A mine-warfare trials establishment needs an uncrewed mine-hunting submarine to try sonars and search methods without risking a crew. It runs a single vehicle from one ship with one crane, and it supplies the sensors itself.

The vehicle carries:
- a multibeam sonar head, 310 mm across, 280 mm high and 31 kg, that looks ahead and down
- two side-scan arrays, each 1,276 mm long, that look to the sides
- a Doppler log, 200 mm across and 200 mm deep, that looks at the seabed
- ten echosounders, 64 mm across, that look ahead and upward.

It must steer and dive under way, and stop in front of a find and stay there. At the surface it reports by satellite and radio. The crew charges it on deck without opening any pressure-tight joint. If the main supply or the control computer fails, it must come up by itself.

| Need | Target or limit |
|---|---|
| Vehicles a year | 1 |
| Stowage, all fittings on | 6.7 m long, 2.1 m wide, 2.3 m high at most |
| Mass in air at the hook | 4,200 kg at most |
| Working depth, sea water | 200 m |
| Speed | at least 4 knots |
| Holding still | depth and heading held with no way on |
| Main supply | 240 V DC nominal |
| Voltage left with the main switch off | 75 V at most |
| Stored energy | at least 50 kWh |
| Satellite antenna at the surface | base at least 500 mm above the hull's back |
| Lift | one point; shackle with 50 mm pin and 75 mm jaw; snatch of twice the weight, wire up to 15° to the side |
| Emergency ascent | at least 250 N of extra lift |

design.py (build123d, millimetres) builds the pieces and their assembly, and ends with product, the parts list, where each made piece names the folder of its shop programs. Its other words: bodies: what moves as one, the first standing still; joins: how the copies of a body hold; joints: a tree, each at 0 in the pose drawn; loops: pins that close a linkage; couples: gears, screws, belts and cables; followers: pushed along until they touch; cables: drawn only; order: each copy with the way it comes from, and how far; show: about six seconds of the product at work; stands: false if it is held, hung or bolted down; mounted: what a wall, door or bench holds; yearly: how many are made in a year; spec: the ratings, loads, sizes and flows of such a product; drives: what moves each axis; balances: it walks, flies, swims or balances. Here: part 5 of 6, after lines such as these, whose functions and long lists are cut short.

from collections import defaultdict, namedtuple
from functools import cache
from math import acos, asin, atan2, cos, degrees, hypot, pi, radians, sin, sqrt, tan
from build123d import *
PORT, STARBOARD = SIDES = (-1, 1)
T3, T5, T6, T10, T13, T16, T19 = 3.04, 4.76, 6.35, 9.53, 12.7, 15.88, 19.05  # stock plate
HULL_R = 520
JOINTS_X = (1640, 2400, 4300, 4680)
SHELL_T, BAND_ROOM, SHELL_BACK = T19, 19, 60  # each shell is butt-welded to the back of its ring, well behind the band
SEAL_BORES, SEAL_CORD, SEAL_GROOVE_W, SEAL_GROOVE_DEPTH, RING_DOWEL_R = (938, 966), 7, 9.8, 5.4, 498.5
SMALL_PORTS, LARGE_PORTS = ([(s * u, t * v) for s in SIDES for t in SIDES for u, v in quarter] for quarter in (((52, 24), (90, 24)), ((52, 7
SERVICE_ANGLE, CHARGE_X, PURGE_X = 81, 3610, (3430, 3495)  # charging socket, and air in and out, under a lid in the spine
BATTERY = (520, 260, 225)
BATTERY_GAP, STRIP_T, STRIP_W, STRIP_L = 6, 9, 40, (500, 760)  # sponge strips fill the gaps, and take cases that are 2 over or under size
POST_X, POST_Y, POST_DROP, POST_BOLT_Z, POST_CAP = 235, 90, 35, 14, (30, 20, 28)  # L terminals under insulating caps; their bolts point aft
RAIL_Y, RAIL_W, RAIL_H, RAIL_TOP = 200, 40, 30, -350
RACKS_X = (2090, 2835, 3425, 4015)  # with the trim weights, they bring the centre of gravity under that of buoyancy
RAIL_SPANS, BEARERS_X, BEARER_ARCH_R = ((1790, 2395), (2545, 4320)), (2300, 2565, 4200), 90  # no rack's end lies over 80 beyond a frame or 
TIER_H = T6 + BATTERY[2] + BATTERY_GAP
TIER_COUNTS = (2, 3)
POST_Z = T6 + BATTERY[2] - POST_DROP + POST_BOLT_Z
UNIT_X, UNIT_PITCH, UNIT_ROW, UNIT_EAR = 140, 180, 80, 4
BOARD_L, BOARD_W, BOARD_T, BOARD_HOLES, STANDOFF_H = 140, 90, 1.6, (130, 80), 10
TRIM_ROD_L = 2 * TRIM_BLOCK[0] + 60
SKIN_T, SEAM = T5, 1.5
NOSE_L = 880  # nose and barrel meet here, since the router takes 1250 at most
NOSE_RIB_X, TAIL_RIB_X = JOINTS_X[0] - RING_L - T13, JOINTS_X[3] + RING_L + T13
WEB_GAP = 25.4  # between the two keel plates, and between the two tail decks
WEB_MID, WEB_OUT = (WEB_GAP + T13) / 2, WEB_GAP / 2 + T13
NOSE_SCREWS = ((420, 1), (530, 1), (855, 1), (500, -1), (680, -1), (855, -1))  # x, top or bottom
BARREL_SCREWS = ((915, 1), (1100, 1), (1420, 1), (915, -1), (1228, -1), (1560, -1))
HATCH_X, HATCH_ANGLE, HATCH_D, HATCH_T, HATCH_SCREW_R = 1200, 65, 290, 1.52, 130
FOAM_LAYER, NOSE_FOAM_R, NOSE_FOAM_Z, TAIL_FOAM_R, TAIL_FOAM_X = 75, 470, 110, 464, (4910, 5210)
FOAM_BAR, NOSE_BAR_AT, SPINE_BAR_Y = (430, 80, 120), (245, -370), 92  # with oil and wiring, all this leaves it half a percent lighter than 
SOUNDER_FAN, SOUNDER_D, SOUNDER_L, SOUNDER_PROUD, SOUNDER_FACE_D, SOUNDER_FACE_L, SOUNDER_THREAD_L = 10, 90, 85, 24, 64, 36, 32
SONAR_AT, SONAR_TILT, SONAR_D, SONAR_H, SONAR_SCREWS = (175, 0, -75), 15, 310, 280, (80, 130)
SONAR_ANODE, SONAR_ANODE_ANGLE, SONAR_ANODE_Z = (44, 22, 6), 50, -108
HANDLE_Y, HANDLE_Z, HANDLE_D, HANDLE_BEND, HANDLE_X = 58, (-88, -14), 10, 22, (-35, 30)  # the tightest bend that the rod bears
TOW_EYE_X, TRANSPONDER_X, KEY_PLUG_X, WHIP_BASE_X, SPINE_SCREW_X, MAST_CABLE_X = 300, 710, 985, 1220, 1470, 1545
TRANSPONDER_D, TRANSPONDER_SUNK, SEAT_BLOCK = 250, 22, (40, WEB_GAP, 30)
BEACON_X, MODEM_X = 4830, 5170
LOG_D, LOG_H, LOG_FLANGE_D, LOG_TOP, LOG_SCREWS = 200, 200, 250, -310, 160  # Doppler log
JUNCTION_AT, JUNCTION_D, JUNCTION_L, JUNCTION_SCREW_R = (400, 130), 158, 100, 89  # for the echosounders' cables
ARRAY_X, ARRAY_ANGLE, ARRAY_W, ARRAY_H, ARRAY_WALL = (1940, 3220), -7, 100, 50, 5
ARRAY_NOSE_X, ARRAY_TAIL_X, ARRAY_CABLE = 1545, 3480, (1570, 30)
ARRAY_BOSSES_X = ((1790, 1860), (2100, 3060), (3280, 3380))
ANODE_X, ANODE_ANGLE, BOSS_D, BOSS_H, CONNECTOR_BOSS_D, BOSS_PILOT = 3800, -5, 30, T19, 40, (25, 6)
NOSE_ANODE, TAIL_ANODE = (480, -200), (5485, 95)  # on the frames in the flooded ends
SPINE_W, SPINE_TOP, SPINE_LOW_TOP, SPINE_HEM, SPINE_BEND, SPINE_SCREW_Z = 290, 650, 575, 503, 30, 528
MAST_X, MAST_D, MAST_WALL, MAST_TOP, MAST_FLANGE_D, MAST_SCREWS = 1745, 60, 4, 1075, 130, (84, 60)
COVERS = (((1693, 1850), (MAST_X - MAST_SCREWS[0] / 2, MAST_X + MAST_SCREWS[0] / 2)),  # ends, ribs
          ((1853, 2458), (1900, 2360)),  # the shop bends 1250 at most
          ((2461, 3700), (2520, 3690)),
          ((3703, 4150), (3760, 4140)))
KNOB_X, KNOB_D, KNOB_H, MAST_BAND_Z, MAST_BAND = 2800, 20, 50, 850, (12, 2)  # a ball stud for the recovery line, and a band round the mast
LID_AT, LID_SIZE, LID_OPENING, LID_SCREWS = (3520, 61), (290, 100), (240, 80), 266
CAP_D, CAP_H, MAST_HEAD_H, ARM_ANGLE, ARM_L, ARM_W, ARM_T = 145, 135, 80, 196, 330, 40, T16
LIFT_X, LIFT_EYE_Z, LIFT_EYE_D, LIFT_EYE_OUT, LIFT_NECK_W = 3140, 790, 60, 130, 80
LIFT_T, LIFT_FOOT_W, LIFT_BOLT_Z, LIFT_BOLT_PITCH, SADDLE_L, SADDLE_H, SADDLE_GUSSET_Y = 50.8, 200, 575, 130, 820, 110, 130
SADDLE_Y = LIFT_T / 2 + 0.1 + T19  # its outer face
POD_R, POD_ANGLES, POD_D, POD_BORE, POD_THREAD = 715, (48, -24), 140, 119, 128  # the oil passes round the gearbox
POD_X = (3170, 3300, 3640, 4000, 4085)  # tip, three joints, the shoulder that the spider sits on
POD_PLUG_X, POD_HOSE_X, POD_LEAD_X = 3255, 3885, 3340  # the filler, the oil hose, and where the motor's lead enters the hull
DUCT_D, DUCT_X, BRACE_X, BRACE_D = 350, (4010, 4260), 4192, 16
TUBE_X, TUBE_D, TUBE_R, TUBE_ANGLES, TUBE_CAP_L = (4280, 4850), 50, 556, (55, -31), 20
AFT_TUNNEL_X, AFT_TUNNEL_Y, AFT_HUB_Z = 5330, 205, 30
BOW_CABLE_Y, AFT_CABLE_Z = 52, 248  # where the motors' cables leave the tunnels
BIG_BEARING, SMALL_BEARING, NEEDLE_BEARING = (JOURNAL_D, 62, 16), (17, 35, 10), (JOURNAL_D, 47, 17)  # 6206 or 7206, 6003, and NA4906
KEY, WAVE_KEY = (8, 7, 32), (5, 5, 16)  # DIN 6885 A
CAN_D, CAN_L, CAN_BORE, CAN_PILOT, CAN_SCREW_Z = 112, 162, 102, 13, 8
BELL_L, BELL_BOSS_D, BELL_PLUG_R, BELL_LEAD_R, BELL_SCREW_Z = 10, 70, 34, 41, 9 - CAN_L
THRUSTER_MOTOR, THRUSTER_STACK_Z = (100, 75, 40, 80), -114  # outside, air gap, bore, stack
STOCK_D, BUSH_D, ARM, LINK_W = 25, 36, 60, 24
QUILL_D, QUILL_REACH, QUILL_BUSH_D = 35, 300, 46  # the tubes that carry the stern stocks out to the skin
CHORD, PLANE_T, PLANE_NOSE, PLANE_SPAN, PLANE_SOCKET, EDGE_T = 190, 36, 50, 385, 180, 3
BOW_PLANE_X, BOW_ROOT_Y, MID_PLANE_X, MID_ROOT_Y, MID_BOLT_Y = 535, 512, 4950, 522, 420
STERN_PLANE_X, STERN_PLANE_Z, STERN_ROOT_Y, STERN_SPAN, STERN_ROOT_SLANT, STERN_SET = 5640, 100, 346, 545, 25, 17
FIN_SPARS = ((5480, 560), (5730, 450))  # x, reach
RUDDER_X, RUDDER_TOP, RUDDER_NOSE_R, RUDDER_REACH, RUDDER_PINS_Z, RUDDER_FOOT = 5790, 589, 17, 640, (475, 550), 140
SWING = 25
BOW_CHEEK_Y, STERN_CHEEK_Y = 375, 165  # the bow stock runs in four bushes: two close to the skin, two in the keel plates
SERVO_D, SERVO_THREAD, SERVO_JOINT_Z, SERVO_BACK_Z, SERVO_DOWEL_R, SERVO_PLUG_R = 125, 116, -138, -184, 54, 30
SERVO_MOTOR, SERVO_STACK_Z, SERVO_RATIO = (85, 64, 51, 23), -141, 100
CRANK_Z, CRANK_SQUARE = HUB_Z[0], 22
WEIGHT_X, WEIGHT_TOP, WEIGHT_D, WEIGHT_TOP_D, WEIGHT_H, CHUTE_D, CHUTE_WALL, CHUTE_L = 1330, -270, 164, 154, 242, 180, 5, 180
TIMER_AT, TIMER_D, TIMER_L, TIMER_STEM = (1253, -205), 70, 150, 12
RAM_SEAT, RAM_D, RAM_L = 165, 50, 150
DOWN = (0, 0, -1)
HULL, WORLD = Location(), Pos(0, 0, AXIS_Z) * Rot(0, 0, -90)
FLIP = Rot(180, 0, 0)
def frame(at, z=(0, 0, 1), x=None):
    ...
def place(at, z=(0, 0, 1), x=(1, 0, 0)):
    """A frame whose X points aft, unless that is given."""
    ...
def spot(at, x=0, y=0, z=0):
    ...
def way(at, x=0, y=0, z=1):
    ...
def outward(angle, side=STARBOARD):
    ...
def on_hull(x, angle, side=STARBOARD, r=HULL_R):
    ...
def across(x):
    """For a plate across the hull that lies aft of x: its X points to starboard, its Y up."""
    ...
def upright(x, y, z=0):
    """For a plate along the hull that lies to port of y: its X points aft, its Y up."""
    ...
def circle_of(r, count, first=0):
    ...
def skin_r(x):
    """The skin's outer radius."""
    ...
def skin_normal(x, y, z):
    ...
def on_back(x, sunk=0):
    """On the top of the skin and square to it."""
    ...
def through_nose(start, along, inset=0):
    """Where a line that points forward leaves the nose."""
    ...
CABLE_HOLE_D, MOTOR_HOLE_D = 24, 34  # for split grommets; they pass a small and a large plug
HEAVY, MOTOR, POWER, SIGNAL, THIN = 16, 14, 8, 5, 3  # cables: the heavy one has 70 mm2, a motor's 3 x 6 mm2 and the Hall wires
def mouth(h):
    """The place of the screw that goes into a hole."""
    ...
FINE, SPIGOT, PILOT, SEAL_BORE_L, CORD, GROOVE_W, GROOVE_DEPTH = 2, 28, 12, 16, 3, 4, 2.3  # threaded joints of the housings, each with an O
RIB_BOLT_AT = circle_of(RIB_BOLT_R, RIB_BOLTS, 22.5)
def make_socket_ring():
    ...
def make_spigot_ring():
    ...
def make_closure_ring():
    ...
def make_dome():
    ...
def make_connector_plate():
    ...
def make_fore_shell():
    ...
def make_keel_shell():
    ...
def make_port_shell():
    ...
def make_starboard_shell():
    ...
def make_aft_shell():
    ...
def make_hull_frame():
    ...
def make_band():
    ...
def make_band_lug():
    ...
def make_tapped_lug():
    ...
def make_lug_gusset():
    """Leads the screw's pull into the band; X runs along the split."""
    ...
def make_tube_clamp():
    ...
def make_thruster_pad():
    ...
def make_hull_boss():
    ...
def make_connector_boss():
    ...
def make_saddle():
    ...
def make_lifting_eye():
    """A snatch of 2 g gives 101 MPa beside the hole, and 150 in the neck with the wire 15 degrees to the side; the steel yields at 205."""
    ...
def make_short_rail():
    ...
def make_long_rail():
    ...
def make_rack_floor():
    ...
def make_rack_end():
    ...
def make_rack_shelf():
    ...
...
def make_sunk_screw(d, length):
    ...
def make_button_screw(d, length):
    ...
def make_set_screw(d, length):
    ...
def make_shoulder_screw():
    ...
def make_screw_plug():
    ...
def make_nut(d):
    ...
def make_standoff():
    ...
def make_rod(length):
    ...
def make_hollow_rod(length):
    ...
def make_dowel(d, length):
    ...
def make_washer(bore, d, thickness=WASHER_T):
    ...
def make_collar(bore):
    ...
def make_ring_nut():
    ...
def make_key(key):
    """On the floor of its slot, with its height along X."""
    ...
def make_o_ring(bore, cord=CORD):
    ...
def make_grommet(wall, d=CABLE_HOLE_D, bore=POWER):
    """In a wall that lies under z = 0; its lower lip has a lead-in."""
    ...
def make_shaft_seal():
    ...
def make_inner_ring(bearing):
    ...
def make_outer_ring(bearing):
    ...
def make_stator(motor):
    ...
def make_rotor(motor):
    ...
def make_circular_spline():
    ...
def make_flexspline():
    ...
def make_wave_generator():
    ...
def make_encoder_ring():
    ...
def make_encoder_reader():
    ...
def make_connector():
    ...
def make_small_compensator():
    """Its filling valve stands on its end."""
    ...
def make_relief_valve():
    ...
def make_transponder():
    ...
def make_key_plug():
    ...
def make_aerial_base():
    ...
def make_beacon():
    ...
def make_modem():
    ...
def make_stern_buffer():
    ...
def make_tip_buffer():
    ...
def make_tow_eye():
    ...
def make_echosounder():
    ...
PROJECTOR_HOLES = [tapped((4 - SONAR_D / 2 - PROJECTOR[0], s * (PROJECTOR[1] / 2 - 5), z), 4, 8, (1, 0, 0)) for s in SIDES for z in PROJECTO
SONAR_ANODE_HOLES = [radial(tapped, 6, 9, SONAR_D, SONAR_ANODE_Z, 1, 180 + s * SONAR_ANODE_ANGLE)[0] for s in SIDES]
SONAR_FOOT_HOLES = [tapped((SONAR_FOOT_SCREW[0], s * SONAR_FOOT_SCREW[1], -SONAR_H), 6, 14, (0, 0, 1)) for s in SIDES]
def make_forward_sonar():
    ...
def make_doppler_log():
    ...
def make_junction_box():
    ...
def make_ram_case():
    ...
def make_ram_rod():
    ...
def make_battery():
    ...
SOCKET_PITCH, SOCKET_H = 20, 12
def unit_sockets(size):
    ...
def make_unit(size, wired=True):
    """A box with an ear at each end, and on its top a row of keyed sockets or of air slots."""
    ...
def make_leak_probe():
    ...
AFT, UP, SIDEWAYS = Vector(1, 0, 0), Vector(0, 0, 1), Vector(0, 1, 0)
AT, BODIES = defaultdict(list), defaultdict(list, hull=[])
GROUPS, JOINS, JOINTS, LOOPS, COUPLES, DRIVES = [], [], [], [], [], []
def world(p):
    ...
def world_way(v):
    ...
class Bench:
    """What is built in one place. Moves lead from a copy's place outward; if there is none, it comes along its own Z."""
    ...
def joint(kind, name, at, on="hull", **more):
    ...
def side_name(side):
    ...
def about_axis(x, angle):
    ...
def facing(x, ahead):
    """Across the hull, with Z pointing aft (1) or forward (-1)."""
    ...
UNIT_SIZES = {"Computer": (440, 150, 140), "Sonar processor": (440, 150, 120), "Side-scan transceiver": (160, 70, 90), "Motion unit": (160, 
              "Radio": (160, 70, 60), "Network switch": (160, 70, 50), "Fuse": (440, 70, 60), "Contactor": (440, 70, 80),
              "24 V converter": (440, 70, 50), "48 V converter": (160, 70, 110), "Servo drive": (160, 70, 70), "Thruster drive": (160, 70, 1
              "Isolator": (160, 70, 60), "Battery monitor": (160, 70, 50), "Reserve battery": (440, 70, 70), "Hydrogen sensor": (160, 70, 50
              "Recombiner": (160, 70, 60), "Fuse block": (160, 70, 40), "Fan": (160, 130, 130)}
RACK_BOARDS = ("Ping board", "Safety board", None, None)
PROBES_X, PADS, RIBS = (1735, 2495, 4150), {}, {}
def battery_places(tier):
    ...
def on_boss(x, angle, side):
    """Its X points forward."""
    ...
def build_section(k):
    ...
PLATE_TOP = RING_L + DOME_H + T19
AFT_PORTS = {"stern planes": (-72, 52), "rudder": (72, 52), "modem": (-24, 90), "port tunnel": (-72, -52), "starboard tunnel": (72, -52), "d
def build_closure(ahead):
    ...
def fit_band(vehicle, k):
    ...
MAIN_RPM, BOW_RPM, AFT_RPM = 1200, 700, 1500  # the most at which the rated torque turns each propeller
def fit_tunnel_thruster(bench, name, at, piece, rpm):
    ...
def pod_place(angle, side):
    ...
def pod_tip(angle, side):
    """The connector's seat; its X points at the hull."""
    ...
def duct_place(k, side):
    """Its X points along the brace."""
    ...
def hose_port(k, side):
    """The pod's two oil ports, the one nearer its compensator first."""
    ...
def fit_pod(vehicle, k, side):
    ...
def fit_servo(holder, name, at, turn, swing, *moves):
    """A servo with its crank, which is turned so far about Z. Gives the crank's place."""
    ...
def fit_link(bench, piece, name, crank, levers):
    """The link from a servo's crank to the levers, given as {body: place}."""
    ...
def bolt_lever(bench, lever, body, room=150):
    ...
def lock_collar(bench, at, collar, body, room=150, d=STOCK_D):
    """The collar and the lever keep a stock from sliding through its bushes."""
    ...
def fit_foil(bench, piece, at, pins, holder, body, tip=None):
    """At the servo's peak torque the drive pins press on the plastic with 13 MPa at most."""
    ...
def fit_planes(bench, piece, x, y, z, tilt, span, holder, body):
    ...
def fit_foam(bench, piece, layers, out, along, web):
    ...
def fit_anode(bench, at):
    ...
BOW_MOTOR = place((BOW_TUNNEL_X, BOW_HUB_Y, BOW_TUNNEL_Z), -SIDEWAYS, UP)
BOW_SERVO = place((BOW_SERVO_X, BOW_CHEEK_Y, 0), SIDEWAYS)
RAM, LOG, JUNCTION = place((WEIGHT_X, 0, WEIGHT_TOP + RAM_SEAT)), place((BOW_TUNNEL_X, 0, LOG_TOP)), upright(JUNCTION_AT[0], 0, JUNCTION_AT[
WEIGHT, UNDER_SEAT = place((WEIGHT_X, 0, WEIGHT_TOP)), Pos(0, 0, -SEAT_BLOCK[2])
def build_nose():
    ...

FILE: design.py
def close_nose(vehicle):
    for side in SIDES:
        bench, name = Bench(side_name(side) + " nose"), side_name(side).title()
        skin = bench.fit(name + " nose", HULL)
        bench.fit(name + " cheek", HULL, AFT * -450, glue=skin)
        for foot in (through_nose(Vector(NOSE_L, side * HANDLE_Y, z), -AFT) for z in HANDLE_Z):
            bench.fit("Handle foot", frame(foot, skin_normal(*foot)), weld=skin)
        bench.fit("Handle", Pos(0, side * HANDLE_Y, 0), AFT * -100, weld=skin)
        bench.fit("Root stub", Rot(90 - 90 * side, 0, 0), SIDEWAYS * side * 100, glue=skin)
        half = vehicle.fit(name + " barrel", HULL, SIDEWAYS * side * 700)
        vehicle.fit("Skin grommet", array_cable_hole(side), snap=half)
        vehicle.take(bench, SIDEWAYS * side * 800)
        for h in skin_screws(NOSE_SCREWS + BARREL_SCREWS, side) + rim_screws(NOSE_RIB_X + T13 / 2, side):
            vehicle.fit("Skin screw", mouth(h))
    vehicle.fit("Skin grommet", on_back(MAST_CABLE_X), snap=half)
    vehicle.fit("Hatch", about_axis(HATCH_X, HATCH_ANGLE - 90))
    for at in HATCH_SCREW_AT:
        vehicle.fit("Hatch screw", at * Pos(0, 0, HATCH_T))
    for face, _ in SOUNDERS:  # the empty socket turns round its lead; the transducer is plugged on, pushed straight in, and held by the bezel
        for piece in ("Sounder socket", "Echosounder", "Sounder bezel"):
            vehicle.fit(piece, face)
    for h in PROJECTOR_HOLES:
        vehicle.fit("Hatch screw", SONAR * mouth(h))
    for at in (SONAR * frame(h.at, -h.along, UP.cross(h.along)) for h in SONAR_ANODE_HOLES):
        vehicle.fit("Sonar anode", at)
        vehicle.fit("Cover screw", at * Pos(0, 0, SONAR_ANODE[2]))
    for h in SONAR_FOOT_HOLES:
        vehicle.fit("Cover screw", SONAR * mouth(h))
    vehicle.fit("Tow eye", on_back(TOW_EYE_X))
    fit_planes(vehicle, "Plane", BOW_PLANE_X, BOW_ROOT_Y, 0, 0, PLANE_SPAN, "Bow stock-1", "bow stock")


# Tail

STERN_SERVO, RUDDER_SERVO = place((STERN_PLANE_X, STERN_CHEEK_Y, 0), SIDEWAYS), place((AFT_TUNNEL_X, 0, -WEB_GAP / 2), DOWN)
AFT_MOTORS = {side: place((AFT_TUNNEL_X, side * AFT_TUNNEL_Y, AFT_HUB_Z), UP, SIDEWAYS * -side) for side in SIDES}
STERN_STOCKS = {"upper stern stock": 1, "lower stern stock": -1}


def quill_place(z):
    return place((STERN_PLANE_X, 0, z * STERN_PLANE_Z), -SIDEWAYS, UP * z)


def build_tail():
    bench, cable_holes = Bench("tail frame"), {}
    rib = bench.fit("End rib", across(TAIL_RIB_X - T13))
    decks = [bench.fit(piece, at, AFT * 200, weld=rib) for piece, at in zip(("Upper deck", "Lower deck"), DECKS)]
    bench.fit("Seat block", place((TAIL_BLOCK_X, 0, 0), AFT, SIDEWAYS), weld=decks)
    for side, deck_copy in zip(SIDES[::-1], decks):
        turn, out = Rot(90 - 90 * side, 0, 0), UP * side
        bench.fit("Tail strut", turn * frame((0, T13 / 2, 0), -SIDEWAYS, AFT), out * 600, weld=[rib, deck_copy])
        at = turn * Pos(AFT_TUNNEL_X, AFT_TUNNEL_Y, 0)
        tunnel_copy = bench.fit("Aft tunnel", at, UP * 1000, weld=decks)
        cable_holes[tunnel_copy] = at * mouth(tunnel_holes(False)[side == PORT])
        bench.fit("Small spider", AFT_MOTORS[side], UP * 500, weld=tunnel_copy)
        cheek = bench.fit("Stern cheek", upright(0, side * (STERN_CHEEK_Y + T13 / 2) + T13 / 2), UP * 700, weld=decks)
        for z in SIDES:
            bench.fit("Quill bush", place((STERN_PLANE_X, side * (STERN_CHEEK_Y + T13), z * STERN_PLANE_Z), SIDEWAYS * side), snap=cheek)
        bench.fit("Bush", place((RUDDER_X, 0, side * WEB_OUT), out), out * 600, snap=deck_copy)
    for tunnel_copy, at in cable_holes.items():
        bench.fit("Tunnel grommet", at, way(at) * 30, UP * -400, snap=tunnel_copy)
    for (x, _), piece in zip(FIN_SPARS, ("Fore spar", "Aft spar")):
        bench.fit(piece, place((x, 0, 0)), UP * 1200, glue=decks)
    fit_anode(bench, place((*TAIL_ANODE, WEB_OUT), UP, SIDEWAYS))
    bench.fit("Mid spar", place((MID_PLANE_X, 0, 0), SIDEWAYS), SIDEWAYS * 1400)
    for side in SIDES:
        bench.fit("Cap screw M8x60", place((MID_PLANE_X, side * MID_BOLT_Y, WEB_OUT)), UP * 600)
        bench.fit("Nut M8", place((MID_PLANE_X, side * MID_BOLT_Y, -WEB_OUT), DOWN), UP * -600)
        fit_tunnel_thruster(bench, side_name(side) + " tunnel", AFT_MOTORS[side], "Small propeller", AFT_RPM)
        for out, deck_copy in zip((UP, -UP), decks):
            fit_foam(bench, "Tail foam", range(*TAIL_FOAM_X, FOAM_LAYER), out, SIDEWAYS * side, deck_copy)
    crank = fit_servo(bench, "rudder", RUDDER_SERVO, 0, [-SWING, SWING], UP * 700)
    lever = Pos(RUDDER_X - AFT_TUNNEL_X, 0, 0) * crank
    bench.fit("Rudder stock", place((RUDDER_X, 0, 0), DOWN), UP * 1400, body="rudder stock")
    bench.fit("Lever", lever, UP * -700, body="rudder stock")
    bolt_lever(bench, lever, "rudder stock")
    at = place((RUDDER_X, 0, WEB_GAP / 2 + CRANK_Z))
    lock_collar(bench, at, bench.fit("Collar", at, UP * 700, body="rudder stock"), "rudder stock")
    fit_link(bench, "Rudder link", "rudder", crank, {"rudder stock": lever})
    crank = fit_servo(bench, "stern planes", STERN_SERVO, 90, [STERN_SET - SWING, STERN_SET + SWING], SIDEWAYS * -64, UP * 700)
    levers = {body: Pos(0, 0, z * STERN_PLANE_Z) * crank for body, z in STERN_STOCKS.items()}
    for body, z in STERN_STOCKS.items():
        quill, at = Bench(body + " quill"), quill_place(z) * Pos(0, 0, STERN_CHEEK_Y + CRANK_Z)
        quill.fit("Quill lever", levers[body], SIDEWAYS * 150, body=body, weld=quill.fit("Quill", quill_place(z), body=body))  # on its outboard side only
        bench.take(quill, SIDEWAYS * 800)
        lock_collar(bench, at, bench.fit("Quill collar", at, SIDEWAYS * -400, body=body), body, d=QUILL_D)
    fit_link(bench, "Plane link", "stern planes", crank, levers)
    return bench


def close_tail(vehicle):
    upper = Bench("upper tail")
    upper.fit("Tail", HULL)
    for piece, x in (("Beacon", BEACON_X), ("Modem", MODEM_X)):
        upper.fit(piece, on_back(x))
        upper.fit("Nut M16", on_back(x, SKIN_T + 0.2) * FLIP, way(on_back(x)) * -40, UP * -600)
    vehicle.take(upper, UP * 700)
    vehicle.fit("Tail", FLIP, UP * -700)
    for turn in (HULL, FLIP):
        for h in TAIL_SCREWS + TAIL_RIM_SCREWS:
            vehicle.fit("Skin screw", turn * mouth(h))
    vehicle.fit("Stern buffer", place((DECK_END_X, 0, 0), AFT, UP))
    for body, z in STERN_STOCKS.items():
        holder = vehicle.fit("Stern stock", place((STERN_PLANE_X, 0, z * STERN_PLANE_Z), SIDEWAYS), SIDEWAYS * 1200, body=body)
        vehicle.fit("Cap screw M8x35", quill_place(z) * mouth(QUILL_HOLES[0]), UP * z * 600, body=body, glue=holder)
        fit_planes(vehicle, "Stern plane", STERN_PLANE_X, STERN_ROOT_Y, z * STERN_PLANE_Z, STERN_SET, STERN_SPAN, holder, body)
    for turn in (HULL, FLIP):
        at = turn * upright(0, 0)
        fit_foil(vehicle, "Rudder", at * Pos(RUDDER_X, 0, 0), RUDDER_PINS, "Rudder stock-1", "rudder stock")
        vehicle.fit("Fin", at, way(at, 0, 1, 0) * 550)
        for spar, (x, reach) in zip(("Fore spar-1", "Aft spar-1"), FIN_SPARS):
            vehicle.fit("Dowel 8x40", at * Pos(x, reach - 40, -20), way(at) * 100, press=spar)
    fit_planes(vehicle, "Plane", MID_PLANE_X, MID_ROOT_Y, 0, 0, PLANE_SPAN, "Mid spar-1", "hull")


# Outside fittings

MAST_HEAD_AT = place((MAST_X, 0, MAST_TOP - MAST_SINK)) * Rot(0, 0, ARM_ANGLE)


def fit_spine(vehicle):
    vehicle.fit("Lifting eye", upright(LIFT_X, LIFT_T / 2, LIFT_BOLT_Z), UP * 300)
    for s in SIDES:
        bolt = vehicle.fit("Cap screw M20x120", upright(LIFT_X + s * LIFT_BOLT_PITCH / 2, -SADDLE_Y, LIFT_BOLT_Z))
        vehicle.fit("Nut M20", upright(LIFT_X + s * LIFT_BOLT_PITCH / 2, SADDLE_Y, LIFT_BOLT_Z) * FLIP, glue=bolt)
    (first, _), (second, last) = COVERS[1][1], COVERS[2][1]
    for x, ahead, sides in ((first, 1, (PORT, 0, STARBOARD)), (second, 1, SIDES), (last, -1, [PORT])):
        for side in sides:
            vehicle.fit("Foam bar", place((x + ahead * (T13 + FOAM_BAR[0]) / 2, side * SPINE_BAR_Y, HULL_R)), glue=RIBS[x])
    vehicle.fit("Spine nose", HULL, UP * 300)
    vehicle.fit("Washer M8", place((SPINE_SCREW_X, 0, SPINE_SCREW_SEAT - WASHER_T)), UP * 200)
    vehicle.fit("Cap screw M8x80", place((SPINE_SCREW_X, 0, SPINE_SCREW_SEAT)), UP * 200)
    for piece, (_, ribs) in zip(("Mast cover", "Fore cover", "Lift cover", "Aft cover"), COVERS):
        vehicle.fit(piece, HULL, UP * 400)
        for x, side in ((x, side) for x in ribs for side in SIDES):
            vehicle.fit("Cover screw", place((x, side * SPINE_W / 2, SPINE_SCREW_Z), SIDEWAYS * side))
    vehicle.fit("Ball stud", mouth(KNOB_HOLE))
    vehicle.fit("Service lid", Pos(*LID_AT, SPINE_TOP))
    for h in LID_HOLES:
        vehicle.fit("Hatch screw", Pos(0, 0, HATCH_T) * mouth(h))
    mast, foot, arm = Bench("mast"), place((MAST_X, 0, SPINE_TOP)), MAST_HEAD_AT * Pos(0, 0, ARM_Z)
    flange = mast.fit("Mast flange", foot)
    tube = mast.fit("Mast tube", foot * Pos(0, 0, T10), weld=flange)
    mast.fit("Mast band", Pos(MAST_X, 0, MAST_BAND_Z), UP * 300, clamp=tube)
    head = mast.fit("Mast head", MAST_HEAD_AT, weld=tube)
    mast.fit("Mast arm", arm, weld=head)
    mast.fit("Large connector", foot * FLIP)  # its tails hang free as it is screwed in
    mast.fit("Antenna", MAST_HEAD_AT * Pos(0, 0, MAST_HEAD_H))
    for piece, x in (("Strobe", STROBE_AT), *[("Whip", x) for x in WHIPS_AT]):
        mast.fit(piece, arm * Pos(x, 0, ARM_T))
    vehicle.take(mast, UP * 300)
    for x, y in MAST_SCREW_AT:
        vehicle.fit("Cap screw M6x25", foot * Pos(x, y, T10), UP * 40, Vector(x, y, 0) * 5)


def fit_flank(vehicle, side):
    at = array_frame(side)
    for piece in ("Array rail", "Flank array"):  # both come off by two screws, before the hull is parted under them
        vehicle.fit(piece, at * Pos(ARRAY_X[0], 0, 0))
    for x in ARRAY_BOSSES_X[1]:
        vehicle.fit("Cap screw M8x50", at * Pos(x, 0, TRANSDUCER_SEAT))
    for piece, bosses in (("Array nose", ARRAY_BOSSES_X[0]), ("Array tail", ARRAY_BOSSES_X[2])):
        vehicle.fit(piece, at)
        for x in bosses:
            vehicle.fit("Washer M8", at * Pos(x, 0, ARRAY_SEAT - WASHER_T))
            vehicle.fit("Cap screw M8x30", at * Pos(x, 0, ARRAY_SEAT))
    fit_anode(vehicle, on_hull(ANODE_X, ANODE_ANGLE, side, HULL_R + BOSS_H))
    for k in (0, 1):
        fit_pod(vehicle, k, side)
    ducts = [duct_place(k, side) for k in (0, 1)]
    vehicle.fit("Brace", ducts[0] * frame(((DUCT_D + BRACE_L) / 2, 0, BRACE_X - POD_X[-1]), AFT), outward(sum(POD_ANGLES) / 2, side) * 400)
    for duct, angle in zip(ducts, TUBE_ANGLES):
        screw, out = duct * mouth(DUCT.holes[0]), outward(angle, side)
        vehicle.fit("Brace screw", screw, way(screw) * 60, AFT * 300)
        tube = vehicle.fit("Compensator", place(Vector(TUBE_X[0], 0, 0) + out * TUBE_R, AFT, out), AFT * 700)
        for x in JOINTS_X[2:]:
            vehicle.fit("Clamp screw", on_hull(x, angle, side, TUBE_R + TUBE_D / 2 + 10), out * 30, AFT * 300)
    vehicle.fit("Tube cap", place(Vector(TUBE_X[1], 0, 0) + out * TUBE_R, AFT, out), press=tube)  # on the lower one


def build_vehicle():
    vehicle = Bench("vehicle")
    vehicle.take(build_section(1), UP * 100)
    for k, group, move in ((1, build_section(0), -AFT), (2, build_section(2), AFT), (0, build_closure(-1), -AFT), (3, build_closure(1), AFT)):
        vehicle.take(group, move * 200)
        fit_band(vehicle, k)
    for group, at in ((build_nose(), facing(NOSE_RIB_X, -1)), (build_tail(), facing(TAIL_RIB_X, 1))):
        vehicle.take(group, way(at) * 400)
        for x, y in RIB_BOLT_AT:
            vehicle.fit("Cap screw M10x30", at * Pos(x, y, 0), way(at) * 60, way(at, x, y, 0).normalized() * 200)
    close_nose(vehicle)
    close_tail(vehicle)
    fit_spine(vehicle)
    for side in SIDES:
        fit_flank(vehicle, side)
    vehicle.fit("Drop weight", WEIGHT, UP * -300, body="weight", glue="Weight stud-1")  # in use it is hung with its stud on
    joint("slide", "weight", WEIGHT * FLIP, range=[0, 210], comes_out=True)
    return GROUPS + vehicle.steps


ORDER = build_vehicle()

# ---------------------------------------------------------------- cables

CABLES, TAKEN = [], defaultdict(int)
FORE_PORTS = {"mast": (-52, 72), "aerial": (52, 24), "bow tunnel": (52, 72), "key plug": (-52, 24), "bow planes": (90, 24), "transponder": (-90, 24),
              "release": (52, -24), "sonar": (-52, -24), "log": (52, -72), "sounders": (-52, -72), "port array": (-90, -24), "starboard array": (90, -24)}
PLATES_X = (JOINTS_X[0] - PLATE_TOP, JOINTS_X[-1] + PLATE_TOP)
BOARD_PLUGS = [(x, s * 30) for x in range(-45, 46, 18) for s in SIDES] + [(60, s * 12) for s in SIDES]
LANES_Z = range(315, 365, 10)  # inside the hull, cables run above the electronics


def cable(d, *corners):
    """Straight runs between corners in the hull's coordinates, with bends of over three diameters."""
    points = [Vector(p) for p in corners]
    ways = [(b - a).normalized() for a, b in zip(points, points[1:])]
    through = [(points[0], ways[0])]
    for corner, before, after in zip(points[1:], ways, ways[1:]):
        back = (3.2 if d >= MOTOR else 3.5) * d * tan(radians(before.get_angle(after)) / 2)
        through += [(corner - before * back, before), (corner + after * back, after)]
    CABLES.append({"d": d, "finish": "black rubber", "through": [["hull", world(p), world_way(along)] for p, along in through + [(points[-1], ways[-1])]]})


def lead_from(at, run=40):
    """The first two corners of a cable that leaves a connector."""
    return spot(at, z=PLUG_L), spot(at, z=PLUG_L + run)


def wet(d, port, x, *corners):
    """Ends on a closure's connector, into which it turns at x."""
    y, z = {**FORE_PORTS, **AFT_PORTS}[port]
    plug = LARGE_PLUG_L if {(y, z), (z, y)} & set(LARGE_PORTS) else PLUG_L
    cable(d, *corners, (x, y, z), (PLATES_X[0] - plug if port in FORE_PORTS else PLATES_X[1] + plug, y, z))


def wire_nose():
    top = lambda x, sunk, drop: (on_back(x, sunk).position, on_back(x, sunk + drop).position)
    for port, x, sunk, lane, out, down in (("aerial", WHIP_BASE_X, STEM_L, 450, 1305, 355), ("key plug", KEY_PLUG_X, STEM_L, 430, 1285, 335),
                                           ("transponder", TRANSPONDER_X, TRANSPONDER_SUNK + SEAT_BLOCK[2], 410, 1265, 315)):
        start, below = top(x, sunk, skin_r(x) - sunk - lane)
        wet(SIGNAL, port, out, start, below, (out, 0, lane), (out, 0, down), *[(out, 1.4 * FORE_PORTS[port][0], z) for z in (down, 65)])
    stem = MAST_TOP - MAST_SINK + MAST_HEAD_H - 22
    cable(POWER, (MAST_X, 0, stem), (MAST_X, 0, SPINE_TOP + PLUG_STEM))
    bight = [(MAST_X, 0, 565), (1690, 0, 565), (1655, 95, 575), (1595, 95, 575), (MAST_CABLE_X, 0, 575)]  # lets the plug be drawn up through the cover
    wet(POWER, "mast", 1305, (MAST_X, 0, SPINE_TOP - LARGE_PLUG_L), *bight, (MAST_CABLE_X, 0, 470), (1320, 0, 470), (1320, 0, 370), (1305, -52, 290))  # the barrel's halves close round it
    for k, x in enumerate((WHIPS_AT[0], STROBE_AT, WHIPS_AT[1])):
        y = 3.2 * (k - 1)
        cable(THIN, *[spot(MAST_HEAD_AT, *p) for p in ((5, y, MAST_HEAD_H - 22), (5, y, ARM_CABLE_Z), (x, y, ARM_CABLE_Z), (x, y, ARM_Z))])
    tip = spot(BOW_MOTOR, BELL_PLUG_R, 0, BELL_Z - LARGE_PLUG_L)
    wet(MOTOR, "bow tunnel", 1285, tip, (tip.X, BOW_CABLE_Y, tip.Z), (tip.X, BOW_CABLE_Y, 125), (1200, BOW_CABLE_Y, 125))
    tip, turn = lead_from(BOW_SERVO * mouth(SERVO_MOTOR_CASE.holes[0]))
    wet(POWER, "bow planes", 1270, tip, turn, (810, turn.Y, 40), (860, 120, 70), (900, 120, 70), (1000, 90, 105), (1270, 90, 105))
    x, z = TIMER_AT[0], TIMER_AT[1] + TIMER_D / 2
    wet(SIGNAL, "release", x, (x, FORE_PORTS["release"][0], z))
    cable(SIGNAL, (x, 120, z), (x, 120, 0), (WEIGHT_X, 120, 0), (WEIGHT_X, RAM_D / 2, 0))
    back = sqrt((SONAR_D / 2) ** 2 - 80**2)
    wet(POWER, "sonar", 1275, spot(SONAR, back, -80, -50), spot(SONAR, back + 110, -80, -50), (600, -140, -60), (800, -140, 75), (900, -140, 75), (1000, -140, 105), (1275, -140, 105))
    wet(POWER, "log", 1290, spot(LOG, 0, LOG_D / 2, -50), spot(LOG, 0, 190, -50), (1290, 190, -300), (1290, 190, -72))
    x, z = JUNCTION_AT
    wet(POWER, "sounders", 1255, (x + 50, -JUNCTION_L / 2, z), (x + 50, -190, z), (570, -190, 60), (900, -190, 60), (1000, -190, 105), (1255, -190, 105))
    for face, rod in SOUNDERS:
        start, behind, y = spot(face, z=SOUNDER_BACK), spot(face, z=SOUNDER_THREAD_L - SOUNDER_L - rod - 22), face.position.Y
        if abs(y) < 1:
            cable(SIGNAL, start, behind, Vector(x, 0, z) + (behind - Vector(x, 0, z)).normalized() * JUNCTION_D / 2)
        else:
            end = Vector(x - 15 - 30 * (abs(y) < 100), y / abs(y) * JUNCTION_L / 2, z + (face.position.Z - 146) / 2)
            cable(SIGNAL, start, behind, Vector(end.X, y / abs(y) * 100, end.Z), end)
    for side in SIDES:
        at, (x, y) = array_frame(side), ARRAY_CABLE
        run = [spot(at, u, -side * y, w) for u, w in ((ARRAY_X[0] + 2, 16), (ARRAY_X[0] - 25, 16), (ARRAY_X[0] - 70, 0), (x, 0), (x, -50), (1480, -50))]
        wet(SIGNAL, side_name(side) + " array", 1315, *run, (1315, side * 300, -24))


def wire_tail():
    tip, turn = lead_from(STERN_SERVO * mouth(SERVO_MOTOR_CASE.holes[0]), 50)
    wet(POWER, "stern planes", 5050, tip, turn, (5570, turn.Y, 52), (5450, -76, 52), (5200, -76, 52))
    tip, turn = lead_from(RUDDER_SERVO * mouth(SERVO_MOTOR_CASE.holes[0]), 50)
    wet(POWER, "rudder", 5020, tip, turn, (5250, 24, turn.Z), (5020, 24, turn.Z))
    wet(SIGNAL, "modem", 5010, on_back(MODEM_X, STEM_L).position, on_back(MODEM_X, 90).position, (5080, -24, 340), (5010, -24, 250))
    for side, at in AFT_MOTORS.items():
        tip = spot(at, BELL_PLUG_R, 0, BELL_Z - LARGE_PLUG_L)
        wet(MOTOR, side_name(side) + " tunnel", 5035, tip, (tip.X, tip.Y, -AFT_CABLE_Z), (tip.X, side * 40, -AFT_CABLE_Z), (5035, side * 72, -AFT_CABLE_Z))


def wire_pods():
    for k, side in ((k, side) for k in (0, 1) for side in SIDES):
        at, tip, foot = pod_place(POD_ANGLES[k], side), pod_tip(POD_ANGLES[k], side) * Pos(ELBOW_OUTLET), on_boss(POD_LEAD_X, POD_ANGLES[k], side) * Pos(ELBOW_OUTLET)
        cable(MOTOR, tip.position, spot(tip, 50), spot(foot, 120, 0, -28), spot(foot, 40), foot.position)  # its bight lets either plug be pulled
        fore, aft = TIP_Z + CAP_WEB + PLUG_L, MOTOR_Z + BELL_Z - LARGE_PLUG_L
        coil = [(x, y, (fore + aft) / 2 + 18 * (n - 7.5)) for n, (x, y) in enumerate(2 * circle_of(47, 8))]  # two turns of slack
        cable(MOTOR, *[spot(at, *p) for p in ((0, 0, fore), (0, 0, fore + 20), (38, -10, fore + 68), *coil[1:], (BELL_PLUG_R, 0, aft - 45), (BELL_PLUG_R, 0, aft))])
        port, lane = hose_port(k, side)[0], outward(TUBE_ANGLES[k], side) * (TUBE_R - 17)
        cable(POWER, spot(port, z=22), spot(port, z=52), lane + AFT * (DUCT_X[0] - 10), lane + AFT * TUBE_X[0])  # the oil hose

def post(rack, tier, y):
    return Vector(RACKS_X[rack] + BATTERY_GAP / 2 + POST_X, y, RAIL_TOP + tier * TIER_H + POST_Z)


def isolator_plug(rack, out):
    """The two corners from a shrouded plug in the side of a rack's isolator."""
    _, width, height = UNIT_SIZES["Isolator"]
    start = spot(sorted((WORLD.inverse() * at for at in AT["Isolator"]), key=lambda at: at.position.X)[rack], 55 if out else -30, -width / 2, height / 2)
    return [start, Vector(start.X, -BANK_Y, start.Z)]


def dry_end(name, lane):
    """The corners from a socket, connector, post or probe inside the hull up to the cable's lane."""
    TAKEN[name] += 1
    if name in FORE_PORTS or name in AFT_PORTS:
        fore = name in FORE_PORTS
        ports, start = (FORE_PORTS, PLATES_X[0] + T19) if fore else (AFT_PORTS, PLATES_X[1] - T19)
        (y, z), x = ports[name], JOINTS_X[0 if fore else -1] - 60 + 9 * list(ports).index(name)
        return [(start, y, z), (x, y, z), (x, y, lane)]
    if name.endswith("propeller"):
        side, upper = PORT if "port" in name else STARBOARD, "upper" in name
        out = outward(POD_ANGLES[not upper], side)
        bends = [out * (lane / out.Z)] if upper else [out * 480, (0, side * 440, 150), (0, side * 280, lane)]
        return [Vector(p) + AFT * POD_LEAD_X for p in (out * HULL_R, *bends)]
    if name in ("charging", "purge"):
        return [on_hull(CHARGE_X if name == "charging" else PURGE_X[0], SERVICE_ANGLE, r=r).position for r in (HULL_R, lane / outward(SERVICE_ANGLE).Z)]
    if name in ("minus", "plus"):
        start = post(0, 0, -BANK_ENDS[0]) if name == "minus" else isolator_plug(-1, True)[0]
        rise = [(start.X, -BANK_Y - 25, start.Z), (start.X, -BANK_Y - 25, 200)] if name == "minus" else [(start.X, -BANK_Y, start.Z), (start.X, -BANK_Y, 250)]
        return [start, *rise, (start.X, -230, lane)]
    piece, number = name.rsplit("-", 1)
    at = WORLD.inverse() * AT[piece][int(number) - 1]
    if piece == "Leak probe":
        x, floor = at.position.X + 15, SHELL_T + 8 - HULL_R
        aft = [(x, 0, -420), (RAIL_SPANS[1][1] + 17, 0, -420)] if x > RACKS_X[-1] else []  # round the last rack's floor
        return [(x, 0, floor), *aft, (aft[-1][0] if aft else x, 0, lane)]
    start = (spot(at, *BOARD_PLUGS[TAKEN[name] - 1], BOARD_T) if piece in RACK_BOARDS
             else spot(at, unit_sockets(UNIT_SIZES[piece])[TAKEN[name] - 1], 0, UNIT_SIZES[piece][2] + SOCKET_H))
    if abs(start.Y) > 3.5 * UNIT_ROW:  # from the outermost rows it leans in, to clear the frames
        return [start, start + UP * 40, (start.X, 0.7 * start.Y, lane)]
    return [start, (start.X, start.Y, lane)]


BANK_ENDS, BANK_Y = [(n - 1) / 2 * BATTERY[1] + POST_Y + POST_CAP[1] / 2 for n in TIER_COUNTS], 412
THRUSTERS = ("bow tunnel", "port tunnel", "lower port propeller", "upper port propeller", "upper starboard propeller", "lower starboard propeller", "starboard tunnel")
FUSED = {"Fuse block-1": {"Radio-1": 1, "transponder": 1, "modem": 1},  # each load, and the amperes of its fuse
         "Fuse block-2": {"Safety board-1": 7.5, "Computer-2": 5, "Fan-1": 1, "Fan-2": 1, "Fan-3": 1},
         "Fuse block-3": {"Reserve battery-1": 3, "Computer-1": 5, "Sonar processor-1": 7.5, "Side-scan transceiver-1": 2, "Network switch-1": 1}}
DRY_CABLES = {
    HEAVY: [("plus", "Contactor-1"), ("minus", "Contactor-1"), ("Contactor-1", "Fuse-1")],
    MOTOR: [("charging", "Contactor-1"), *[(source, f"Thruster drive-{k + 1}") for k, name in enumerate(THRUSTERS) for source in ("Fuse-1", name)]],
    POWER: [("Contactor-1", "24 V converter-1"), ("Fuse-1", "48 V converter-1"), ("48 V converter-1", "Servo drive-3"),
            *[(f"Servo drive-{k}", f"Servo drive-{k + 1}") for k in (1, 2)],
            *[(name, f"Servo drive-{k + 1}") for k, name in enumerate(("bow planes", "stern planes", "rudder"))],
            ("sonar", "Sonar processor-1"), ("log", "Computer-2"), ("mast", "Radio-1"), ("24 V converter-1", "Fuse block-2"), ("24 V converter-1", "Fuse block-3")],
    SIGNAL: [*[(fuses, load) for fuses, loads in FUSED.items() for load in loads],
             *[("Safety board-1", other) for other in ("key plug", "Fuse block-1", "Reserve battery-1", "Contactor-1", "charging", "Isolator-2", "release", "Computer-2",
                                                       "overdepth", "Hydrogen sensor-1")],
             ("Ping board-1", "Computer-1"), ("Ping board-1", "sounders"), ("Battery monitor-1", "Contactor-1"),
             *[("Network switch-1", other) for other in ("Computer-1", "Computer-2", "Sonar processor-1", "Side-scan transceiver-1")],
             *[("Computer-2", other) for other in ("Motion unit-1", "Radio-1", "transponder", "modem", "Servo drive-1", "Thruster drive-7", "depth", "Battery monitor-1")],
             ("aerial", "Radio-1"), ("port array", "Side-scan transceiver-1"), ("starboard array", "Side-scan transceiver-1")],
    THIN: [*[("Safety board-1", f"Leak probe-{k + 1}") for k in range(len(PROBES_X))],
           *[(f"{piece}-{k}", f"{piece}-{k + 1}") for piece in ("Isolator", "Thruster drive") for k in range(1, len(AT[piece]))]]}


def wire_hull():
    for rack in range(len(RACKS_X)):
        for tier in (0, 1):
            rows = [at.position.Y for at in battery_places(tier)]
            for a, b in zip(rows, rows[1:]):
                cable(HEAVY, post(rack, tier, a + POST_Y + POST_CAP[1] / 2), post(rack, tier, b - POST_Y - POST_CAP[1] / 2))
        cable(HEAVY, post(rack, 0, BANK_ENDS[0]), post(rack, 0, BANK_Y + 12), post(rack, 1, BANK_Y + 12), post(rack, 1, BANK_ENDS[1]))
        cable(HEAVY, post(rack, 1, -BANK_ENDS[1]), post(rack, 1, -BANK_Y), *isolator_plug(rack, False)[::-1])
        if rack:
            cable(HEAVY, *isolator_plug(rack - 1, True), post(rack, 0, -BANK_Y), post(rack, 0, -BANK_ENDS[0]))
    inlet, bend = dry_end("purge", 400)
    cable(MOTOR, inlet, bend, (JOINTS_X[0], bend.Y, bend.Z))  # a hose leads the purging air to the bow, so that it sweeps back over the racks
    for d, pairs in DRY_CABLES.items():
        for k, (a, b) in enumerate(pairs):
            lane = LANES_Z[k % len(LANES_Z)]
            cable(d, *dry_end(a, lane), *dry_end(b, lane)[::-1])


for wire in (wire_nose, wire_tail, wire_pods, wire_hull):
    wire()

if __name__ == "__main__":
    assembly = Compound(children=[
        *[at * make_keel_shell() for at in AT["Keel shell"]],  # Keel shell
        *[at * make_socket_ring() for at in AT["Socket ring"]],  # Socket ring
        *[at * make_spigot_ring() for at in AT["Spigot ring"]],  # Spigot ring
        *[at * make_hull_frame() for at in AT["Hull frame"]],  # Hull frame
        *[at * make_long_rail() for at in AT["Long rail"]],  # Long rail
        *[at * make_port_shell() for at in AT["Port shell"]],  # Port shell
        *[at * make_starboard_shell() for at in AT["Starboard shell"]],  # Starboard shell
        *[at * make_spine_rib() for at in AT["Spine rib"]],  # Spine rib
        *[at * make_low_rib() for at in AT["Low rib"]],  # Low rib
        *[at * make_hull_boss() for at in AT["Hull boss"]],  # Hull boss
        *[at * make_thruster_pad() for at in AT["Thruster pad"]],  # Thruster pad
        *[at * make_connector_boss() for at in AT["Connector boss"]],  # Connector boss
        *[at * make_connector() for at in AT["Connector"]],  # Connector
        *[at * make_saddle() for at in AT["Saddle"]],  # Saddle
        *[at * make_leak_probe() for at in AT["Leak probe"]],  # Leak probe
        *[at * make_rack_floor() for at in AT["Rack floor"]],  # Rack floor
        *[at * make_rack_end() for at in AT["Rack end"]],  # Rack end
        *[at * make_rack_shelf() for at in AT["Rack shelf"]],  # Rack shelf
        *[at * make_rack_deck() for at in AT["Rack deck"]],  # Rack deck
        *[at * make_battery() for at in AT["Battery"]],  # Battery
        *[at * make_keeper() for at in AT["Keeper"]],  # Keeper
        *[at * make_cap_screw(6, 20) for at in AT["Cap screw M6x20"]],  # Cap screw M6x20
        *[at * make_unit(UNIT_SIZES["Computer"]) for at in AT["Computer"]],  # Computer
        *[at * make_cap_screw(6, 10) for at in AT["Cap screw M6x10"]],  # Cap screw M6x10
        *[at * make_unit(UNIT_SIZES["Motion unit"]) for at in AT["Motion unit"]],  # Motion unit
        *[at * make_unit(UNIT_SIZES["Radio"]) for at in AT["Radio"]],  # Radio
        *[at * make_unit(UNIT_SIZES["Network switch"]) for at in AT["Network switch"]],  # Network switch
        *[at * make_standoff() for at in AT["Standoff"]],  # Standoff
        *[at * make_safety_board() for at in AT["Safety board"]],  # Safety board
        *[at * make_button_screw(3, 6) for at in AT["Board screw"]],  # Board screw
        *[at * make_cap_screw(10, 30) for at in AT["Cap screw M10x30"]],  # Cap screw M10x30
        *[at * make_unit(UNIT_SIZES["Fuse"]) for at in AT["Fuse"]],  # Fuse
        *[at * make_unit(UNIT_SIZES["Contactor"]) for at in AT["Contactor"]],  # Contactor
        *[at * make_unit(UNIT_SIZES["24 V converter"]) for at in AT["24 V converter"]],  # 24 V converter
        *[at * make_unit(UNIT_SIZES["48 V converter"]) for at in AT["48 V converter"]],  # 48 V converter
        *[at * make_unit(UNIT_SIZES["Servo drive"]) for at in AT["Servo drive"]],  # Servo drive
        *[at * make_unit(UNIT_SIZES["Thruster drive"]) for at in AT["Thruster drive"]],  # Thruster drive
        *[at * make_dowel(6, 20) for at in AT["Dowel 6x20"]],  # Dowel 6x20
        *[at * make_o_ring(SEAL_BORES[0], SEAL_CORD) for at in AT["Inner hull O-ring"]],  # Inner hull O-ring
        *[at * make_o_ring(SEAL_BORES[1], SEAL_CORD) for at in AT["Outer hull O-ring"]],  # Outer hull O-ring
        *[at * make_fore_shell() for at in AT["Fore shell"]],  # Fore shell
        *[at * make_short_rail() for at in AT["Short rail"]],  # Short rail
        *[at * make_unit(UNIT_SIZES["Sonar processor"]) for at in AT["Sonar processor"]],  # Sonar processor
        *[at * make_unit(UNIT_SIZES["Side-scan transceiver"]) for at in AT["Side-scan transceiver"]],  # Side-scan transceiver
        *[at * make_ping_board() for at in AT["Ping board"]],  # Ping board
        *[at * make_aft_shell() for at in AT["Aft shell"]],  # Aft shell
        *[at * make_trim_weight() for at in AT["Trim weight"]],  # Trim weight
        *[at * make_rod(TRIM_ROD_L) for at in AT["Trim rod"]],  # Trim rod
        *[at * make_nut(16) for at in AT["Nut M16"]],  # Nut M16
        *[at * make_closure_ring() for at in AT["Closure ring"]],  # Closure ring
        *[at * make_dome() for at in AT["Dome"]],  # Dome
        *[at * make_connector_plate() for at in AT["Connector plate"]],  # Connector plate
        *[at * make_screw_plug() for at in AT["Screw plug"]],  # Screw plug
        *[at * make_relief_valve() for at in AT["Relief valve"]],  # Relief valve
        *[at * make_band() for at in AT["Band"]],  # Band
        *[at * make_tapped_lug() for at in AT["Tapped lug"]],  # Tapped lug
        *[at * make_lug_gusset() for at in AT["Lug gusset"]],  # Lug gusset
        *[at * make_band_lug() for at in AT["Band lug"]],  # Band lug
        *[at * make_cap_screw(12, 45) for at in AT["Cap screw M12x45"]],  # Cap screw M12x45
        *[at * make_tube_clamp() for at in AT["Tube clamp"]],  # Tube clamp
        *[at * make_end_rib() for at in AT["End rib"]],  # End rib
        *[at * make_keel_plate() for at in AT["Keel plate"]],  # Keel plate
        *[at * make_seat_block() for at in AT["Seat block"]],  # Seat block
        *[at * make_spine_block() for at in AT["Spine block"]],  # Spine block
        *[at * make_sonar_bracket() for at in AT["Sonar bracket"]],  # Sonar bracket
        *[at * make_log_plate() for at in AT["Log plate"]],  # Log plate
        *[at * make_chute() for at in AT["Chute"]],  # Chute
        *[at * make_bow_tunnel() for at in AT["Bow tunnel"]],  # Bow tunnel
        *[at * make_spider() for at in AT["Spider"]],  # Spider
        *[at * make_half_rib() for at in AT["Half rib"]],  # Half rib
        *[at * make_longeron() for at in AT["Longeron"]],  # Longeron
        *[at * make_bow_cheek() for at in AT["Bow cheek"]],  # Bow cheek
        *[at * make_bush() for at in AT["Bush"]],  # Bush
        *[at * make_motor_shaft() for at in AT["Motor shaft"]],  # Motor shaft
        *[at * make_rotor(THRUSTER_MOTOR) for at in AT["Thruster rotor"]],  # Thruster rotor
        *[at * make_inner_ring(BIG_BEARING) for at in AT["6206 inner ring"]],  # 6206 inner ring
        *[at * make_outer_ring(BIG_BEARING) for at in AT["6206 outer ring"]],  # 6206 outer ring
        *[at * make_motor_can() for at in AT["Motor can"]],  # Motor can
        *[at * make_stator(THRUSTER_MOTOR) for at in AT["Thruster stator"]],  # Thruster stator
        *[at * make_shaft_seal() for at in AT["Shaft seal"]],  # Shaft seal
        *[at * make_motor_bell() for at in AT["Motor bell"]],  # Motor bell
        *[at * make_o_ring(CAN_BORE - 2 - CORD) for at in AT["Motor O-ring"]],  # Motor O-ring
        *[at * make_small_compensator() for at in AT["Small compensator"]],  # Small compensator
        *[at * make_ring_nut() for at in AT["Ring nut"]],  # Ring nut
        *[at * make_key(KEY) for at in AT["Key 8x32"]],  # Key 8x32
        *[at * make_right_propeller() for at in AT["Right propeller"]],  # Right propeller
        *[at * make_spinner() for at in AT["Spinner"]],  # Spinner
        *[at * make_cap_screw(10, 50) for at in AT["Cap screw M10x50"]],  # Cap screw M10x50
        *[at * make_grommet(T3, MOTOR_HOLE_D, MOTOR) for at in AT["Tunnel grommet"]],  # Tunnel grommet
        *[at * make_output_shaft() for at in AT["Output shaft"]],  # Output shaft
        *[at * make_gear_case() for at in AT["Gear case"]],  # Gear case
        *[at * make_flexspline() for at in AT["Flexspline"]],  # Flexspline
        *[at * make_cap_screw(8, 16) for at in AT["Cap screw M8x16"]],  # Cap screw M8x16
        *[at * make_circular_spline() for at in AT["Circular spline"]],  # Circular spline
        *[at * make_rotor_shaft() for at in AT["Rotor shaft"]],  # Rotor shaft
        *[at * make_rotor(SERVO_MOTOR) for at in AT["Servo rotor"]],  # Servo rotor
        *[at * make_encoder_ring() for at in AT["Encoder ring"]],  # Encoder ring
        *[at * make_inner_ring(SMALL_BEARING) for at in AT["6003 inner ring"]],  # 6003 inner ring
        *[at * make_outer_ring(SMALL_BEARING) for at in AT["6003 outer ring"]],  # 6003 outer ring
        *[at * make_servo_web() for at in AT["Servo web"]],  # Servo web
        *[at * make_key(WAVE_KEY) for at in AT["Key 5x16"]],  # Key 5x16
        *[at * make_wave_generator() for at in AT["Wave generator"]],  # Wave generator
        *[at * make_cap_screw(5, 40) for at in AT["Cap screw M5x40"]],  # Cap screw M5x40
        *[at * make_servo_motor_case() for at in AT["Servo motor case"]],  # Servo motor case
        *[at * make_encoder_reader() for at in AT["Encoder reader"]],  # Encoder reader
        *[at * make_stator(SERVO_MOTOR) for at in AT["Servo stator"]],  # Servo stator
        *[at * make_o_ring(SERVO_THREAD - CORD) for at in AT["Servo O-ring"]],  # Servo O-ring
        *[at * make_crank() for at in AT["Crank"]],  # Crank
        *[at * make_washer(10.5, 30, 2.5) for at in AT["Crank washer"]],  # Crank washer
        *[at * make_washer(6.4, 18) for at in AT["Washer M6"]],  # Washer M6
        *[at * make_washer(8.4, 16) for at in AT["Washer M8"]],  # Washer M8
        *[at * make_cap_screw(10, 20) for at in AT["Cap screw M10x20"]],  # Cap screw M10x20
        *[at * make_bow_stock() for at in AT["Bow stock"]],  # Bow stock
        *[at * make_lever() for at in AT["Lever"]],  # Lever
        *[at * make_cap_screw(8, 50) for at in AT["Cap screw M8x50"]],  # Cap screw M8x50
        *[at * make_collar(STOCK_D) for at in AT["Collar"]],  # Collar
        *[at * make_set_screw(8, 8) for at in AT["Collar screw"]],  # Collar screw
        *[at * make_plane_link() for at in AT["Plane link"]],  # Plane link
        *[at * make_shoulder_screw() for at in AT["Shoulder screw"]],  # Shoulder screw
        *[at * make_crosshead() for at in AT["Crosshead"]],  # Crosshead
        *[at * make_hook() for at in AT["Hook"]],  # Hook
        *[at * make_dowel(6, 24) for at in AT["Dowel 6x24"]],  # Dowel 6x24
        *[at * make_latch_link() for at in AT["Latch link"]],  # Latch link
        *[at * make_weight_stud() for at in AT["Weight stud"]],  # Weight stud
        *[at * make_dowel(8, 50) for at in AT["Dowel 8x50"]],  # Dowel 8x50
        *[at * make_ram_case() for at in AT["Latch ram"]],  # Latch ram
        *[at * make_ram_rod() for at in AT["Latch ram rod"]],  # Latch ram rod
        *[at * make_doppler_log() for at in AT["Doppler log"]],  # Doppler log
        *[at * make_cap_screw(8, 20) for at in AT["Cap screw M8x20"]],  # Cap screw M8x20
        *[at * make_forward_sonar() for at in AT["Forward sonar"]],  # Forward sonar
        *[at * make_junction_box() for at in AT["Junction box"]],  # Junction box
        *[at * make_sounder_carrier() for at in AT["Sounder carrier"]],  # Sounder carrier
        *[at * make_cap_screw(6, 50) for at in AT["Cap screw M6x50"]],  # Cap screw M6x50
        *[at * make_foam_block() for at in AT["Foam block"]],  # Foam block
        *[at * make_foam_slab() for at in AT["Foam slab"]],  # Foam slab
        *[at * make_foam_bar() for at in AT["Foam bar"]],  # Foam bar
        *[at * make_nose_foam() for at in AT["Nose foam"]],  # Nose foam
        *[at * make_tail_foam() for at in AT["Tail foam"]],  # Tail foam
        *[at * make_upper_deck() for at in AT["Upper deck"]],  # Upper deck
        *[at * make_lower_deck() for at in AT["Lower deck"]],  # Lower deck
        *[at * make_fore_spar() for at in AT["Fore spar"]],  # Fore spar
        *[at * make_aft_spar() for at in AT["Aft spar"]],  # Aft spar
        *[at * make_tail_strut() for at in AT["Tail strut"]],  # Tail strut
        *[at * make_aft_tunnel() for at in AT["Aft tunnel"]],  # Aft tunnel
        *[at * make_small_spider() for at in AT["Small spider"]],  # Small spider
        *[at * make_stern_cheek() for at in AT["Stern cheek"]],  # Stern cheek
        *[at * make_mid_spar() for at in AT["Mid spar"]],  # Mid spar
        *[at * make_cap_screw(8, 60) for at in AT["Cap screw M8x60"]],  # Cap screw M8x60
        *[at * make_nut(8) for at in AT["Nut M8"]],  # Nut M8
        *[at * make_small_propeller() for at in AT["Small propeller"]],  # Small propeller
        *[at * make_rudder_stock() for at in AT["Rudder stock"]],  # Rudder stock
        *[at * make_rudder_link() for at in AT["Rudder link"]],  # Rudder link
        *[at * make_port_nose() for at in AT["Port nose"]],  # Port nose
        *[at * make_port_cheek() for at in AT["Port cheek"]],  # Port cheek
        *[at * make_handle() for at in AT["Handle"]],  # Handle
        *[at * make_root_stub() for at in AT["Root stub"]],  # Root stub
        *[at * make_port_barrel() for at in AT["Port barrel"]],  # Port barrel
        *[at * make_grommet(SKIN_T) for at in AT["Skin grommet"]],  # Skin grommet
        *[at * make_sunk_screw(6, 20) for at in AT["Skin screw"]],  # Skin screw
        *[at * make_starboard_nose() for at in AT["Starboard nose"]],  # Starboard nose
        *[at * make_starboard_cheek() for at in AT["Starboard cheek"]],  # Starboard cheek
        *[at * make_starboard_barrel() for at in AT["Starboard barrel"]],  # Starboard barrel
        *[at * make_hatch() for at in AT["Hatch"]],  # Hatch
        *[at * make_button_screw(4, 6) for at in AT["Hatch screw"]],  # Hatch screw
        *[at * make_sounder_socket() for at in AT["Sounder socket"]],  # Sounder socket
        *[at * make_echosounder() for at in AT["Echosounder"]],  # Echosounder
        *[at * make_hollow_rod(200) for at in AT["Sounder rod 200"]],  # Sounder rod 200
        *[at * make_hollow_rod(170) for at in AT["Sounder rod 170"]],  # Sounder rod 170
        *[at * make_hollow_rod(140) for at in AT["Sounder rod 140"]],  # Sounder rod 140
        *[at * make_tow_eye() for at in AT["Tow eye"]],  # Tow eye
        *[at * make_transponder() for at in AT["Transponder"]],  # Transponder
        *[at * make_key_plug() for at in AT["Key plug"]],  # Key plug
        *[at * make_aerial_base() for at in AT["Aerial base"]],  # Aerial base
        *[at * make_plane() for at in AT["Plane"]],  # Plane
        *[at * make_tip_buffer() for at in AT["Tip buffer"]],  # Tip buffer
        *[at * make_tail() for at in AT["Tail"]],  # Tail
        *[at * make_beacon() for at in AT["Beacon"]],  # Beacon
        *[at * make_modem() for at in AT["Modem"]],  # Modem
        *[at * make_rudder() for at in AT["Rudder"]],  # Rudder
        *[at * make_fin() for at in AT["Fin"]],  # Fin
        *[at * make_dowel(8, 40) for at in AT["Dowel 8x40"]],  # Dowel 8x40
        *[at * make_stern_buffer() for at in AT["Stern buffer"]],  # Stern buffer
        *[at * make_stern_stock() for at in AT["Stern stock"]],  # Stern stock
        *[at * make_stern_plane() for at in AT["Stern plane"]],  # Stern plane
        *[at * make_lifting_eye() for at in AT["Lifting eye"]],  # Lifting eye
        *[at * make_cap_screw(20, 120) for at in AT["Cap screw M20x120"]],  # Cap screw M20x120
        *[at * make_nut(20) for at in AT["Nut M20"]],  # Nut M20
        *[at * make_spine_nose() for at in AT["Spine nose"]],  # Spine nose
        *[at * make_cap_screw(8, 80) for at in AT["Cap screw M8x80"]],  # Cap screw M8x80
        *[at * make_mast_cover() for at in AT["Mast cover"]],  # Mast cover
